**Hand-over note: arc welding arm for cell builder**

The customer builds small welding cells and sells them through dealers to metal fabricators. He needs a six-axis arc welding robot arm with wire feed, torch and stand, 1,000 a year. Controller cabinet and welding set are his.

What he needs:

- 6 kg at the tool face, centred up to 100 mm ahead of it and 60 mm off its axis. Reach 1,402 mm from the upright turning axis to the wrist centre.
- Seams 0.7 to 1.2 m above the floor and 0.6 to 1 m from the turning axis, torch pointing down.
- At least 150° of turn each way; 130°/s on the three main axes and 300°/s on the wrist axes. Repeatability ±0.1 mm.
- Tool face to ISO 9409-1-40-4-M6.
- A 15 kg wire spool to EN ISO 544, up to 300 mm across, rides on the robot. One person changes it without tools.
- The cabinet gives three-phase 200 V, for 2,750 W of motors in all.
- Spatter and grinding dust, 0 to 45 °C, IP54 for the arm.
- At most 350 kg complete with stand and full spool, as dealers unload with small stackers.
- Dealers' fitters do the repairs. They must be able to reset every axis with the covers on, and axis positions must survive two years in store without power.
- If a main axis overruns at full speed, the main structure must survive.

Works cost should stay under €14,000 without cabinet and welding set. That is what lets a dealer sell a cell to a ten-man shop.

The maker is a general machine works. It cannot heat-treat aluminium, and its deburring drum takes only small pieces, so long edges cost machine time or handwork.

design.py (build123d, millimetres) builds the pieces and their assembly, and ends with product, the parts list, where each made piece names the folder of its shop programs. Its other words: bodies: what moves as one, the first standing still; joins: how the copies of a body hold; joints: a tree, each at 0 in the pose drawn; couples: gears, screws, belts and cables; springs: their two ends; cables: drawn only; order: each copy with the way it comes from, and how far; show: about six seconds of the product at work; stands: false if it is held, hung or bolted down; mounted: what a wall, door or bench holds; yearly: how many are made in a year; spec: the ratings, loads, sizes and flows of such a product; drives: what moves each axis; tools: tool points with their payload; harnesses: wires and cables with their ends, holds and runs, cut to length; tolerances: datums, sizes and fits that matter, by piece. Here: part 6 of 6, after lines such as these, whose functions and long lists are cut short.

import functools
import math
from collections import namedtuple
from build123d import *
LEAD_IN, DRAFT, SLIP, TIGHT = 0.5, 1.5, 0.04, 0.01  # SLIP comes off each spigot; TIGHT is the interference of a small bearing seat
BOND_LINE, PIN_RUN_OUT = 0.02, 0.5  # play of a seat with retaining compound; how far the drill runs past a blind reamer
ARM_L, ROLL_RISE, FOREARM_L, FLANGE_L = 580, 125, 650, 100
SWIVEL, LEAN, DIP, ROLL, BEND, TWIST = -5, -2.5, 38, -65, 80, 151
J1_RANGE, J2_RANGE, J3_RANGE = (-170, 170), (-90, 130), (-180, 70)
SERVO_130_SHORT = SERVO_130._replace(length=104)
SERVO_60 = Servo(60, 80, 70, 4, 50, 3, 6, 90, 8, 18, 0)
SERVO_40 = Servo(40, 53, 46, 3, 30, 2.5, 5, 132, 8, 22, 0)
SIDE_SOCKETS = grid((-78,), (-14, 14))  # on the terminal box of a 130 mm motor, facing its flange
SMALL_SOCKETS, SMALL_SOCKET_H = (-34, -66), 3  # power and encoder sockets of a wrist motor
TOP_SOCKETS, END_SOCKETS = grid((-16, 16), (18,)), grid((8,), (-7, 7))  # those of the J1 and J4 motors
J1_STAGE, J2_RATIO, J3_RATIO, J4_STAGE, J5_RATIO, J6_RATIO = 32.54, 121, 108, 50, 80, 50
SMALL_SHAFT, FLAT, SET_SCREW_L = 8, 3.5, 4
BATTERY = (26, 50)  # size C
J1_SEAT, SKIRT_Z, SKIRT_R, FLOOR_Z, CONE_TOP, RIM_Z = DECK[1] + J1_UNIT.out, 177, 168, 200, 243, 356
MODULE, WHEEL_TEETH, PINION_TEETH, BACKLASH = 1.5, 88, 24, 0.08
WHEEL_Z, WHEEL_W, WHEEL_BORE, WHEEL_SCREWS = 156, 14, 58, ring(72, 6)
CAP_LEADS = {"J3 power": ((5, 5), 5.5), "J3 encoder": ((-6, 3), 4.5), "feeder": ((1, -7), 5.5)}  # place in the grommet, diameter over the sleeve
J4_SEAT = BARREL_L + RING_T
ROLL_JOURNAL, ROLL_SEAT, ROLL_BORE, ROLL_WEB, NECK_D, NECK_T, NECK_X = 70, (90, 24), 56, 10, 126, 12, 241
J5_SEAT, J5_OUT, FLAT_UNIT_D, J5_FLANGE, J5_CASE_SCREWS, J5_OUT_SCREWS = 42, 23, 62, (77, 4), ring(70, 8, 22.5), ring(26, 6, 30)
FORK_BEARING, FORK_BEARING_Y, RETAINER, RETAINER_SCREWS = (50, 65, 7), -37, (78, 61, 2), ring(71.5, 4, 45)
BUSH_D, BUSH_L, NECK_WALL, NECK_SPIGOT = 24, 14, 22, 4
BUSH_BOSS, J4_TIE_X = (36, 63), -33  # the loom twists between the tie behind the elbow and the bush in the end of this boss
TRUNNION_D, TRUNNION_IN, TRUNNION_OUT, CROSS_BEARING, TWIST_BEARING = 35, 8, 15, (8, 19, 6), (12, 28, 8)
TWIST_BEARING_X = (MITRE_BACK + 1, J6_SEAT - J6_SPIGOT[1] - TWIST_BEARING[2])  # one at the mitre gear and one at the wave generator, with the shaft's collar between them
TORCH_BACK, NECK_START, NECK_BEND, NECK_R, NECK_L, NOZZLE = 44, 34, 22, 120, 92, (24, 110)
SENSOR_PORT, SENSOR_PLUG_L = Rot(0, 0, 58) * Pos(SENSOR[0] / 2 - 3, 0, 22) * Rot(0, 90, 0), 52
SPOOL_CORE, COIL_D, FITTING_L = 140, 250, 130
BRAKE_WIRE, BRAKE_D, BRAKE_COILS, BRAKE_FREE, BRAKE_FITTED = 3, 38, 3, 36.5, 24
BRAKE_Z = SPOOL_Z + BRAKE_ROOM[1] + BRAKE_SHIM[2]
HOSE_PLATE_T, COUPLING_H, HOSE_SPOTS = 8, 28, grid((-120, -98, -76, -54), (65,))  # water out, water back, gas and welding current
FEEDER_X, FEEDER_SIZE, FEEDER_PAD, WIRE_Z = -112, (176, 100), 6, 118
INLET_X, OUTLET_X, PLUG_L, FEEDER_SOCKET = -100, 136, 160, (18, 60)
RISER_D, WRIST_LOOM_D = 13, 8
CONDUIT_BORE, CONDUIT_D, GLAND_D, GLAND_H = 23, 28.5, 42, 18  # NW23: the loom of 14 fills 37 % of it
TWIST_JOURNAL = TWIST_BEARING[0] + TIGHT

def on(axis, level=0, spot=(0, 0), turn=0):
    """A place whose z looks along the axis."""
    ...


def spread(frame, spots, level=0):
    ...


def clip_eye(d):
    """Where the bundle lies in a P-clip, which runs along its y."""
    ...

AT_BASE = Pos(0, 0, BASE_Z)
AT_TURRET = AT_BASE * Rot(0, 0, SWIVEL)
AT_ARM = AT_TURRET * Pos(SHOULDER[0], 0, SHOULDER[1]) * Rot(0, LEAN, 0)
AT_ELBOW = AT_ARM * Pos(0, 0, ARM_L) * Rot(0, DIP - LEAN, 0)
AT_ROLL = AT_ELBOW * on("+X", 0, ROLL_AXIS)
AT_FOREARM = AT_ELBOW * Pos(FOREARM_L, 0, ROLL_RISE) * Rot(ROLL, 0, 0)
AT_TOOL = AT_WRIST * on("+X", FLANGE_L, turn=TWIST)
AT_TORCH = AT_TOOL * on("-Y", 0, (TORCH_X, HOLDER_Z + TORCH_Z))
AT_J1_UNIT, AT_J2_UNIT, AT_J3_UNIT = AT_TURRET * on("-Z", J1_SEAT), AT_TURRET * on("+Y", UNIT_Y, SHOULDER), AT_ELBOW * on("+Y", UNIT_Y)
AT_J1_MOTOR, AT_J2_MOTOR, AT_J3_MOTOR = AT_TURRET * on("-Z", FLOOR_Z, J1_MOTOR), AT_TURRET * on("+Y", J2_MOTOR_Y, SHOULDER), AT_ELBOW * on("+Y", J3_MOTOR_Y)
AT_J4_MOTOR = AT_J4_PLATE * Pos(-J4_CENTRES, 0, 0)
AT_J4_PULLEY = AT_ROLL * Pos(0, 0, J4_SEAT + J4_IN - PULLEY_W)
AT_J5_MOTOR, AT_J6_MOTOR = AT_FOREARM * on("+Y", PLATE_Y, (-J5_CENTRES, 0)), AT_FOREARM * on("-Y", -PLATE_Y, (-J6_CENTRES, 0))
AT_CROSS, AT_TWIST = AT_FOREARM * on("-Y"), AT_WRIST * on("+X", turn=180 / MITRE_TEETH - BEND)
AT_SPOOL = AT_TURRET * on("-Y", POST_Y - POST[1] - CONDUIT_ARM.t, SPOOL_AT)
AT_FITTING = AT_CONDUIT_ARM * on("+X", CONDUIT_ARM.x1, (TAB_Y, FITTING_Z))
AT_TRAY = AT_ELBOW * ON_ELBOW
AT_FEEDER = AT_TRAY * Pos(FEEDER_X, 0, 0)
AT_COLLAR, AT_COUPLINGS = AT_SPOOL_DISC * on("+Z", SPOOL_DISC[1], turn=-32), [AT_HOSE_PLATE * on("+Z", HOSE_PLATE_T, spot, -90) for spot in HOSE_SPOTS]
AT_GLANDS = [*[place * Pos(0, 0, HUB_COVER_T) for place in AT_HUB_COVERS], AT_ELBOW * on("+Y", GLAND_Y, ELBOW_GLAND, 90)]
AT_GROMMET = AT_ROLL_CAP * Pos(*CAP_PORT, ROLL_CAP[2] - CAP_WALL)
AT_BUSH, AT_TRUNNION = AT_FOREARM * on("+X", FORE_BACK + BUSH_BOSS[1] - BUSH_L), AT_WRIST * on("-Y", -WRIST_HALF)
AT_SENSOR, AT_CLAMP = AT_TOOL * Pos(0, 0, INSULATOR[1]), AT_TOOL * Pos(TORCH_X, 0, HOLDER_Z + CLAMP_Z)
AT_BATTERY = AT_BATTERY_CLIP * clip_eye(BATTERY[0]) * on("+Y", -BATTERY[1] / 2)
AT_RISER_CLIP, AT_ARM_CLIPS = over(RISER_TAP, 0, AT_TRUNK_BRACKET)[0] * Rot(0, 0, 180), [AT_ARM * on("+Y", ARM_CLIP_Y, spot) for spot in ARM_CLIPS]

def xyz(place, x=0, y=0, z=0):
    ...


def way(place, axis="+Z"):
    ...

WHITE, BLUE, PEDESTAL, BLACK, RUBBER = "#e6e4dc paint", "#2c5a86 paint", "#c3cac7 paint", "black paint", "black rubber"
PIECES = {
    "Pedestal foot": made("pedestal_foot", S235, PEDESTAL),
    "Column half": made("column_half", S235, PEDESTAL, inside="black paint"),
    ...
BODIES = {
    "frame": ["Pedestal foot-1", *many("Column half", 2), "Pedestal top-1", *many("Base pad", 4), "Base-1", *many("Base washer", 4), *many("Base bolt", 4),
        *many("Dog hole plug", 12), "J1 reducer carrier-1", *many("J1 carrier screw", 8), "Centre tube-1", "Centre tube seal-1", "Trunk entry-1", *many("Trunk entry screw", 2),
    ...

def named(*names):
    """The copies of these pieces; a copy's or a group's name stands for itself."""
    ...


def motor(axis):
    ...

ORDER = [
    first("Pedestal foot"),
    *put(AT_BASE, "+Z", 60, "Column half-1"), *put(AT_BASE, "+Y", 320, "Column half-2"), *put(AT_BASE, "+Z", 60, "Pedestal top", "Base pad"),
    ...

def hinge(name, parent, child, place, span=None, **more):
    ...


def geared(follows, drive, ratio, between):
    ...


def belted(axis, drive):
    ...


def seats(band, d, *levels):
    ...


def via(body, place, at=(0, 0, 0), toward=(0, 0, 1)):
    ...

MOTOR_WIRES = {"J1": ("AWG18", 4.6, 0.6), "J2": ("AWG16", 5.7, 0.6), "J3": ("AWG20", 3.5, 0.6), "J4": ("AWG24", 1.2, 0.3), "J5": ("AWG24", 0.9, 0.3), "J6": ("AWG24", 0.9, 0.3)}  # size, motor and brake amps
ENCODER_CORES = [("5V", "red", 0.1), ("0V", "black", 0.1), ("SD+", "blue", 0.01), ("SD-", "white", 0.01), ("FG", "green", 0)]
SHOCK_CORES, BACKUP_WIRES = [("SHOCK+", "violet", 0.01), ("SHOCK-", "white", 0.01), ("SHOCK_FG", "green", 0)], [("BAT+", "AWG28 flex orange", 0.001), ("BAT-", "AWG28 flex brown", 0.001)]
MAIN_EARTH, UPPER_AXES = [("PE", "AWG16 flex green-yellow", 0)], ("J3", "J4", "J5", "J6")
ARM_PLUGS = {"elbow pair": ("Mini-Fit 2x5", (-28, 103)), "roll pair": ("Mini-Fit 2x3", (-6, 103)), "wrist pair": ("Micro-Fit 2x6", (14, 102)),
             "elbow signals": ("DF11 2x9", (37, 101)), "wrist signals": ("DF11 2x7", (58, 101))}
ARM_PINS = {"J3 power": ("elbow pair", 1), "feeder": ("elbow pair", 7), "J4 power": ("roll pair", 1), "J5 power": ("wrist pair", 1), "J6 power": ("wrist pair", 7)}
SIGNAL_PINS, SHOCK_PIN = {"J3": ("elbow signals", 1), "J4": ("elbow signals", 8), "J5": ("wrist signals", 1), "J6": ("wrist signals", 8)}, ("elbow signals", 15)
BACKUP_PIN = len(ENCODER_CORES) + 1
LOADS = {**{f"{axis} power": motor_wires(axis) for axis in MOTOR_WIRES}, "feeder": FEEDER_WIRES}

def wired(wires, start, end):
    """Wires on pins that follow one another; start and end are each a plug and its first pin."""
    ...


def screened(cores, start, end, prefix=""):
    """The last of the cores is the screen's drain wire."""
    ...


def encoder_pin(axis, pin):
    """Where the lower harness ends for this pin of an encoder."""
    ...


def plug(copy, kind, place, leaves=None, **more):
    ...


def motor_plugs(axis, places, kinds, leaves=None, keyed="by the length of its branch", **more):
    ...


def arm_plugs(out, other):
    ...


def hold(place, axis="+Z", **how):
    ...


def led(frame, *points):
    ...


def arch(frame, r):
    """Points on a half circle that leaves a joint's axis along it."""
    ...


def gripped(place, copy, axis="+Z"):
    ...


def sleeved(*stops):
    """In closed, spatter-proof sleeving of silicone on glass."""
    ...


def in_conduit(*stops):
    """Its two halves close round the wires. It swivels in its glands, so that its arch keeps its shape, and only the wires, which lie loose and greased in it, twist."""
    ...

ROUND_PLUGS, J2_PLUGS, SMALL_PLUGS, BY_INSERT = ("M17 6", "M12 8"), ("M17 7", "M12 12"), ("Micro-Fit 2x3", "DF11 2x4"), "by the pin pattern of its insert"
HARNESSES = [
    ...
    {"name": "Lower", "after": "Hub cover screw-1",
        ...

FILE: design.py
     "wires": [*[wire for k, (load, wires) in enumerate(LOADS.items()) for wire in wired(wires, ("power", 6 * k + 1), ARM_PINS.get(load, (load, 1)))],
               *wired(MAIN_EARTH, ("power", 41), ("earth 1", 1)), *wired(MAIN_EARTH, ("power", 42), ("bond", 1)), *wired(MAIN_EARTH, ("earth 2", 1), ("arm earth", 1)),
               *[wire for k, axis in enumerate(MOTOR_WIRES) for wire in wired(BACKUP_WIRES, ("backup", 2 * k + 1), encoder_pin(axis, BACKUP_PIN))]],
     "cables": [*[screened(ENCODER_CORES, ("signal", len(ENCODER_CORES) * k + 1), encoder_pin(axis, 1), f"{axis}_") for k, axis in enumerate(MOTOR_WIRES)], screened(SHOCK_CORES, ("signal", 31), SHOCK_PIN)]},
    {"name": "Upper", "after": "Hub cover screw-1",
     "ends": {
         **motor_plugs("J3", spread(AT_J3_MOTOR, SIDE_SOCKETS, 6 - SERVO_130_SHORT.length), ROUND_PLUGS, keyed=BY_INSERT, after="Roll cap screw-1"),
         **motor_plugs("J4", [AT_J4_MOTOR * on("-Z", -SERVO_40.length - SMALL_SOCKET_H, spot) for spot in END_SOCKETS], SMALL_PLUGS, way(AT_ELBOW, "+Y")),
         **motor_plugs("J5", [AT_J5_MOTOR * on("-X", -SERVO_60.side / 2 - SMALL_SOCKET_H, (0, z)) for z in SMALL_SOCKETS], SMALL_PLUGS, way(AT_FOREARM)),
         **motor_plugs("J6", [AT_J6_MOTOR * on("-X", -SERVO_60.side / 2 - SMALL_SOCKET_H, (0, z)) for z in SMALL_SOCKETS], SMALL_PLUGS),
         "feeder": plug("Feeder frame-1", "M17 8", AT_FEEDER * on("-X", -88, FEEDER_SOCKET), keyed=BY_INSERT, after="Roll cap screw-1"),
         **arm_plugs("+Z", "Lower"),
     },
     "holds": {
         "arm": gripped(AT_ARM_CLIPS[1] * clip_eye(RISER_D), "Arm clip-2", "+Y"),
         "hub": gripped(AT_GLANDS[1] * Pos(0, 0, GLAND_H / 2), "Hub gland-2"),
         "elbow gland": gripped(AT_GLANDS[2] * Pos(0, 0, GLAND_H / 2), "Elbow gland-1"),
         "barrel": hold(AT_ROLL * Pos(42, 0, 30)),
         **{f"{lead} seal": gripped(AT_GROMMET * Pos(*spot, 2), "Cap grommet-1") for lead, (spot, _) in CAP_LEADS.items()},
         "J4 tie": hold(AT_ROLL * Pos(0, 0, J4_TIE_X), tie="Harness bracket-1"),
         "bush": gripped(AT_BUSH * Pos(0, 0, BUSH_L / 2), "Cable bush-1"),
     },
     "runs": [
         *[[pair, 135, "arm"] for pair in ARM_PLUGS],
         sleeved("arm", 215, *led(AT_ARM, (0, 130, ARM_L - 45)), "hub"),
         in_conduit("hub", 840, *arch(AT_ELBOW * on("+Y", 190, turn=-53) * Rot(36, 0, 0) * Pos(0, 0, 160), 120), "elbow gland"),  # and J3 those in this one
         ["elbow gland", 110, *led(AT_ROLL, (46, 10, 90)), "barrel"],
         ["barrel", 135, *led(AT_ROLL, (24, -16, -38)), "J4 power"], ["barrel", 135, *led(AT_ROLL, (24, 16, -38)), "J4 encoder"],
         *[sleeved("barrel", 110, f"{lead} seal") for lead in CAP_LEADS],
         sleeved("J3 power seal", 185, *led(AT_ELBOW, (-108, 10, 84), (-96, -30, 30)), "J3 power"),
         sleeved("J3 encoder seal", 210, *led(AT_ELBOW, (-108, -6, 80), (-102, -48, 0)), "J3 encoder"),
         sleeved("feeder seal", 270, *led(AT_ELBOW, (-130, 70, 150), (-176, 84, 210)), "feeder"),
         ["barrel", 135, *led(AT_ROLL, (36, 0, -30), (20, 0, -58)), "J4 tie"],
         # The tie is drawn tight with J4 on its mastering gauge: 170 degrees each way, to the J4 stop, in 330 mm is 515 a metre.
         ["J4 tie", 345, *led(AT_ROLL, (0, 0, 110), (0, 0, 180)), "bush"],
         ["bush", 45, "J6 power"], ["bush", 55, "J6 encoder"],
         sleeved("bush", 190, *led(AT_FOREARM, (-305, 6, 35), (-240, 10, 35)), "J5 power"), ["bush", 210, *led(AT_FOREARM, (-305, -10, 35), (-240, -20, 35)), "J5 encoder"],
     ],

     "wires": [*[wire for load, pins in ARM_PINS.items() for wire in wired(LOADS[load], pins, (load, 1))],
               *[wire for axis in UPPER_AXES for wire in wired(BACKUP_WIRES, encoder_pin(axis, BACKUP_PIN), (f"{axis} encoder", BACKUP_PIN))]],
     "cables": [*[screened(ENCODER_CORES, encoder_pin(axis, 1), (f"{axis} encoder", 1), f"{axis}_") for axis in UPPER_AXES], screened(SHOCK_CORES, SHOCK_PIN, ("feeder", 5))]},
    {"name": "Battery lead", "after": "Battery clip screw-1",
     "ends": {"cell": plug("Encoder battery-1", "lead", AT_BATTERY * Pos(0, 0, BATTERY[1]), pitch=3), "board": {"board": "Battery board-1", "ref": "J1"}},
     "runs": [["cell", 85, *led(AT_BASE, (-194, -42, 92), (-200, -32, 116)), "board"]],
     "wires": [["CELL1", "cell.1", "board.1", "AWG26 red", 0.001], ["BAT-", "cell.2", "board.2", "AWG26 black", 0.001]]},
]


# The welder's dress pack hangs free outside the arm, strapped to the saddle and tied in bundles. It comes with the welding set, whose own leads lie in a loop on the
# floor round J1 and end at the turret's couplings. Those leads are left out, and the pack is not laid as a harness
# Over the whole ranges of J2 and J3 the wire conduit needs up to 2000 mm with bends of 100, and has 2150; lead and hoses span up to 1150 to the saddle, and have 1330.
# The torch cable of 1080 spans up to 750, and winds 300 round forearm and flange: with this torch the controller holds J4 to +-90, and J6 to between 0 and 300.
SUPPLY_BOW = ("turret", (-16, -290, 930), (0.1, 0, 1))
TORCH_WAY = [("elbow", (700, 60, 1125), (1, 0.7, -0.15)), ("forearm", (925, 210, 995), (0.1, -0.2, -1)), ("forearm", (825, 30, 885), (-0.5, -1, -0.15)), ("flange", (712, -150, 790), (0.1, -0.2, -1))]


def bundled(stop, *shift):
    return via(stop[0], Pos(*shift) * AT_TURRET, *stop[1:])


def supply_line(k, shift, y, side, rise):
    """From a coupling up behind the arm, over the saddle and along the tray."""
    return [via("turret", AT_COUPLINGS[k], (0, 0, COUPLING_H)), bundled(("turret", (-78, -100, 650), (0.15, -0.85, 1)), *shift), bundled(SUPPLY_BOW, *shift),
            via("elbow", AT_TRAY, (-405, y, -10), (0.3, 0.2, 1)), via("elbow", AT_TRAY, (-350, y, 15), (1, 0, 0)), via("elbow", AT_TRAY, (-210, side, rise), (1, 0, 0)),
            via("elbow", AT_TRAY, (-40, side, rise), (1, 0, 0))]


def torch_line(*shift):
    return [bundled(stop, *shift) for stop in TORCH_WAY]


def hose_tie(stop, r):
    body, at, along = stop
    return {"d": 3, "finish": "white plastic", "through": [via(body, Plane(at, z_dir=along).location * Rot(0, 0, a), (r, 0, 0), (0, 1, 0)) for a in range(0, 361, 90)]}


FREE_LINES = [  # wire conduit, welding lead, gas hose to the feeder's valve, water out, water back, torch cable with wire, gas and current, the sensor's lead, and the ties
    {"d": 13, "finish": RUBBER, "through": [via("turret", AT_FITTING, (0, 0, FITTING_L)), via("turret", AT_TURRET, (-500, -110, 890), (-0.5, 1, 0.6)), via("turret", AT_TURRET, (-520, 360, 1230), (0.2, 1, 0.95)),
                                            via("lower arm", AT_TURRET, (-290, 580, 1555), (1, -0.15, 0.6)), via("elbow", AT_FEEDER, (INLET_X, 0, WIRE_Z), (1, 0, 0))]},
    {"d": 20, "finish": RUBBER, "through": [*supply_line(3, (0, 0), -32, -61, 12), via("elbow", AT_FEEDER, (112, -8, WIRE_Z - 16), (0, 0.3, 1))]},
    {"d": 10, "finish": RUBBER, "through": [*supply_line(2, (0, 15), -17, 0, 0)[:5], via("elbow", AT_FEEDER, (-84, 18, 26), (1, 0, 0))]},
    {"d": 11, "finish": "#b02a3e rubber", "through": [*supply_line(0, (14, 6), -48, -57, 28), via("elbow", AT_FEEDER, (128, -40, 168), (1, 0, 0.2)), via("elbow", AT_FEEDER, (260, -24, 112), (1, 0, -0.1)),
                                                      *torch_line(6, -10, 12), via("flange", AT_TORCH, (0, 8, -TORCH_BACK))]},
    {"d": 11, "finish": "#b02a3e rubber", "through": [*supply_line(1, (14, -6), -59, -69, 27), via("elbow", AT_FEEDER, (128, -52, 160), (1, 0, 0.2)), via("elbow", AT_FEEDER, (260, -26, 100), (1, 0, -0.1)),
                                                      *torch_line(14, -16, 4), via("flange", AT_TORCH, (8, 2, -TORCH_BACK))]},
    {"d": 22, "finish": RUBBER, "through": [via("elbow", AT_FEEDER, (OUTLET_X + PLUG_L, 0, WIRE_Z), (1, 0, 0)), *torch_line(0, 0, 0), via("flange", AT_TORCH, (0, 0, -TORCH_BACK))]},
    {"d": 5, "finish": RUBBER, "through": [via("elbow", AT_FEEDER, (92, 18, 44), (1, 0, -0.3)), via("elbow", AT_FEEDER, (196, 0, -46), (1, 0, 0.6)), via("elbow", AT_FEEDER, (158, 0, 52), (0.3, 0, 1)),
                                           via("elbow", AT_FEEDER, (310, 0, 100), (1, 0, 0.3)), *torch_line(-6, 8, -10), via("flange", AT_SENSOR * SENSOR_PORT, (0, 0, SENSOR_PLUG_L), (0, 0, -1))]},
    hose_tie(bundled(SUPPLY_BOW, 4, 2), 19), *[hose_tie(stop, 20) for stop in torch_line(4, -5, 3)],
    *[hose_tie(via("elbow", AT_TRAY, (x, y, 19), (1, 0, 0)), r) for x, y, r in ((-240, -59, 17), (-75, -67, 15))],
]
KEYED_HUBS = [*[(f"{axis} motor pulley", f"{axis} motor rotor") for axis in ("J4", "J5", "J6")], ("J5 input pulley", "J5 reducer input"),
              ("J6 input pulley", "Cross shaft"), ("Driving mitre gear", "Cross shaft"), ("Driven mitre gear", "Twist shaft")]

product = {
    "name": "Six-axis arc welding robot arm",
    "yearly": 1000,
    "pieces": PIECES,
    "bodies": BODIES,
    "joins": [
        *[[half, plate_, "weld"] for half in named("Column half") for plate_ in named("Pedestal foot", "Pedestal top")], [*named("Column half"), "weld"],  # MAG fillet and butt welds
        ["J1 lip seal-1", "Turret-1", "press"], ["J4 lip seal-1", "Roll housing-1", "press"], ["Cable guide-1", "Roll shaft-1", "press"], ["Cable bush-1", "Forearm-1", "press"],
        ["Roll bearing outer ring-1", "Roll housing-1", "press"], ["Fork bearing inner ring-1", "Trunnion-1", "press"],
        ["Roll bearing inner ring-1", "Roll shaft-1", "glue"], *[[race, "Trunnion-1", "glue"] for race in named("Cross bearing outer ring")],  # sliding seats with retaining compound
        ["Cross shaft seal-1", "Trunnion-1", "press"], *[[race, "Cross shaft-1", "press"] for race in named("Cross bearing inner ring")],
        *[[race, "Twist shaft-1", "press"] for race in named("Twist bearing inner ring")], ["Tool pin-1", "Tool flange-1", "press"], ["Drive pin-1", "Spool hub-1", "press"],
        *[[nut, "Feeder bracket-1", "press"] for nut in named("Near cheek nut", "Far cheek nut")], *[[nut, "Feeder tray-1", "press"] for nut in named("Tray nut")],
        *[[pin, "Shock sensor-1", "press"] for pin in named("Sensor pin", "Holder pin")], ["Brake circlip-1", "Spool spindle-1", "snap"], ["Hose strap-1", "Hose saddle-1", "tie"],
        *[[pad, "J1 stop-1", "glue"] for pad in named("J1 buffer")], ["Guard seal-1", "Trunk guard-1", "glue"],
        *[[*named(hub, shaft), "glue"] for hub, shaft in KEYED_HUBS],  # retaining compound takes up the play of the keyed hubs
        ["Hood catch-1", "Spool hood-1", "glue"], ["Trunk guard-1", "Trunk bracket-1", "weld"], ["Trunk bush-1", "Trunk guard-1", "press"], ["Cap grommet-1", "Roll motor cap-1", "snap"], ["Encoder battery-1", "Battery clip-1", "clamp"],
    ],
    "joints": [
        hinge("J1", "frame", "turret", AT_TURRET * Pos(0, 0, J1_SEAT), [end - SWIVEL for end in J1_RANGE]),
        hinge("J2", "turret", "lower arm", AT_J2_UNIT, [end - LEAN for end in J2_RANGE]),
        hinge("J3", "lower arm", "elbow", AT_J3_UNIT, [end - DIP + LEAN for end in J3_RANGE]),
        hinge("J4", "elbow", "forearm", AT_ROLL * Pos(0, 0, J4_SEAT), (-168 - ROLL, 168 - ROLL)),
        hinge("J5", "forearm", "wrist", AT_FOREARM * on("+Y"), (-140 - BEND, 140 - BEND)),
        hinge("J6", "wrist", "flange", AT_TOOL, (-360 - TWIST, 360 - TWIST)),
        *[hinge(body, parent, body, place) for body, parent, place in (
            ("J1 input", "turret", AT_TURRET * Pos(0, 0, WHEEL_Z)), ("J1 rotor", "turret", AT_J1_MOTOR), ("J2 rotor", "turret", AT_J2_MOTOR), ("J3 rotor", "elbow", AT_J3_MOTOR),
            ("J4 input", "elbow", AT_J4_PULLEY), ("J4 rotor", "elbow", AT_J4_MOTOR), ("J5 input", "forearm", AT_FOREARM * on("+Y", J5_SEAT)), ("J5 rotor", "forearm", AT_J5_MOTOR),
            ("J6 input", "wrist", AT_TWIST), ("J6 cross shaft", "wrist", AT_CROSS), ("J6 rotor", "forearm", AT_J6_MOTOR))],
        hinge("spool", "turret", "spool", AT_SPOOL, holds_by=["Brake washer-1", "Spool hub-1"]),
    ],
    "springs": [{"copy": "Brake spring-1", "from": ["turret", xyz(AT_SPOOL, z=BRAKE_Z + BRAKE_FITTED)], "to": ["turret", xyz(AT_SPOOL, z=BRAKE_Z)]}],
    "couples": [
        geared("J1 input", "J1", J1_STAGE, ("J1 reducer input", "J1 reducer carrier")),
        {"follows": "J1 rotor", "drive": "J1 input", "ratio": WHEEL_TEETH / PINION_TEETH, "between": ["J1 pinion-1", "Centre gear-1"]},
        geared("J2 rotor", "J2", J2_RATIO, ("J2 reducer input gear", "J2 reducer carrier")),
        geared("J3 rotor", "J3", -J3_RATIO, ("J3 reducer input gear", "J3 reducer carrier")),
        geared("J4 input", "J4", -J4_STAGE, ("J4 reducer input", "J4 reducer output")), belted("J4", "J4 input"),
        geared("J5 input", "J5", -J5_RATIO, ("J5 reducer input", "J5 reducer output")), belted("J5", "J5 input"),
        geared("J6 input", "J6", -J6_RATIO, ("J6 reducer input", "J6 reducer output")),
        {"follows": "J6 cross shaft", "drive": "J6 input", "ratio": -1, "between": ["Driving mitre gear-1", "Driven mitre gear-1"]}, belted("J6", "J6 cross shaft"),
    ],
    # Rated is the motor's torque times the ratio, at about 0.8 for the cycloidal and 0.6 to 0.7 for the strain wave trains. At full speed J1 to J3 turn their motors
    # at 2980, 3230 and 3060 rpm, and J4 to J6 at 4530, 4530 and 4330. The buffers lie just beyond the ranges, which are the bare arm's.
    # The controller keeps the torch off the forearm, and the folded elbow off this pedestal.
    "drives": [{"joint": axis, "by": named(*motor(axis)), "rated": rated, "peak": peak, "speed": speed, "brake": True, **({"with": "J5"} if axis == "J6" else {})}
               for axis, rated, peak, speed in (("J1", 245, 730, 150), ("J2", 480, 1400, 160), ("J3", 245, 612, 170), ("J4", 25, 56, 340), ("J5", 15, 29, 340), ("J6", 11, 23, 520))],
    "tools": [{"on": "Tool flange-1", "at": xyz(AT_TOOL), "payload_kg": 6}],
    "tolerances": {  # the bearing seats, about their sizes as drawn
        "Roll shaft": seats("js6", ROLL_JOURNAL - BOND_LINE, 40), "Roll housing": seats("JS6", ROLL_SEAT[0] - TIGHT, 60), "Trunnion": seats("js6", FORK_BEARING[0] + TIGHT, 8),
        "Cross shaft": seats("js6", SMALL_SHAFT + TIGHT / 2, 40), "Twist shaft": seats("js6", TWIST_JOURNAL, *[x + TWIST_BEARING[2] / 2 for x in TWIST_BEARING_X]),
    },
    "harnesses": HARNESSES,
    "cables": FREE_LINES,
    "order": ORDER,
    "show": [
        {"move": {"J1": 22, "J2": -10, "J3": -16, "J4": 25, "J5": -25, "J6": -20}, "seconds": 1.2},
        {"move": {"J1": 14, "J2": 12, "J3": -14, "J4": 8, "J5": -12, "J6": 0}, "seconds": 0.9},
        {"move": {"J1": -14, "J2": 12, "J3": -14, "J4": -8, "J5": 12, "J6": 10, "spool": 360}, "seconds": 2.8, "steady": True},
        {"move": {"J1": 0, "J2": 0, "J3": 0, "J4": 0, "J5": 0, "J6": 0}, "seconds": 1.1},
    ],
    "stands": False,
    "mounted": ["Pedestal foot-1"],
    # IP54 is the arm's own, and counts on liquid gasket under the covers, caps, connector housing and J4 flanges; that and the grease are not drawn
    "spec": {"grams": 300000, "volts": 200, "watts": 2750, "ip": 54, "celsius": [0, 45], "mates": [["Tool flange-1", "PCD 40"]],
             # Only the couplings are listed: water goes on by hose to the torch and back, and gas by the feeder's valve and the torch cable to the nozzle
             "flows": [{"of": medium, "bar": 4, "in": xyz(place, -22, 0, 10), "out": xyz(place, z=COUPLING_H - 2), "bore": 5} for medium, place in zip(("water", "water", "argon"), AT_COUPLINGS)]},
}
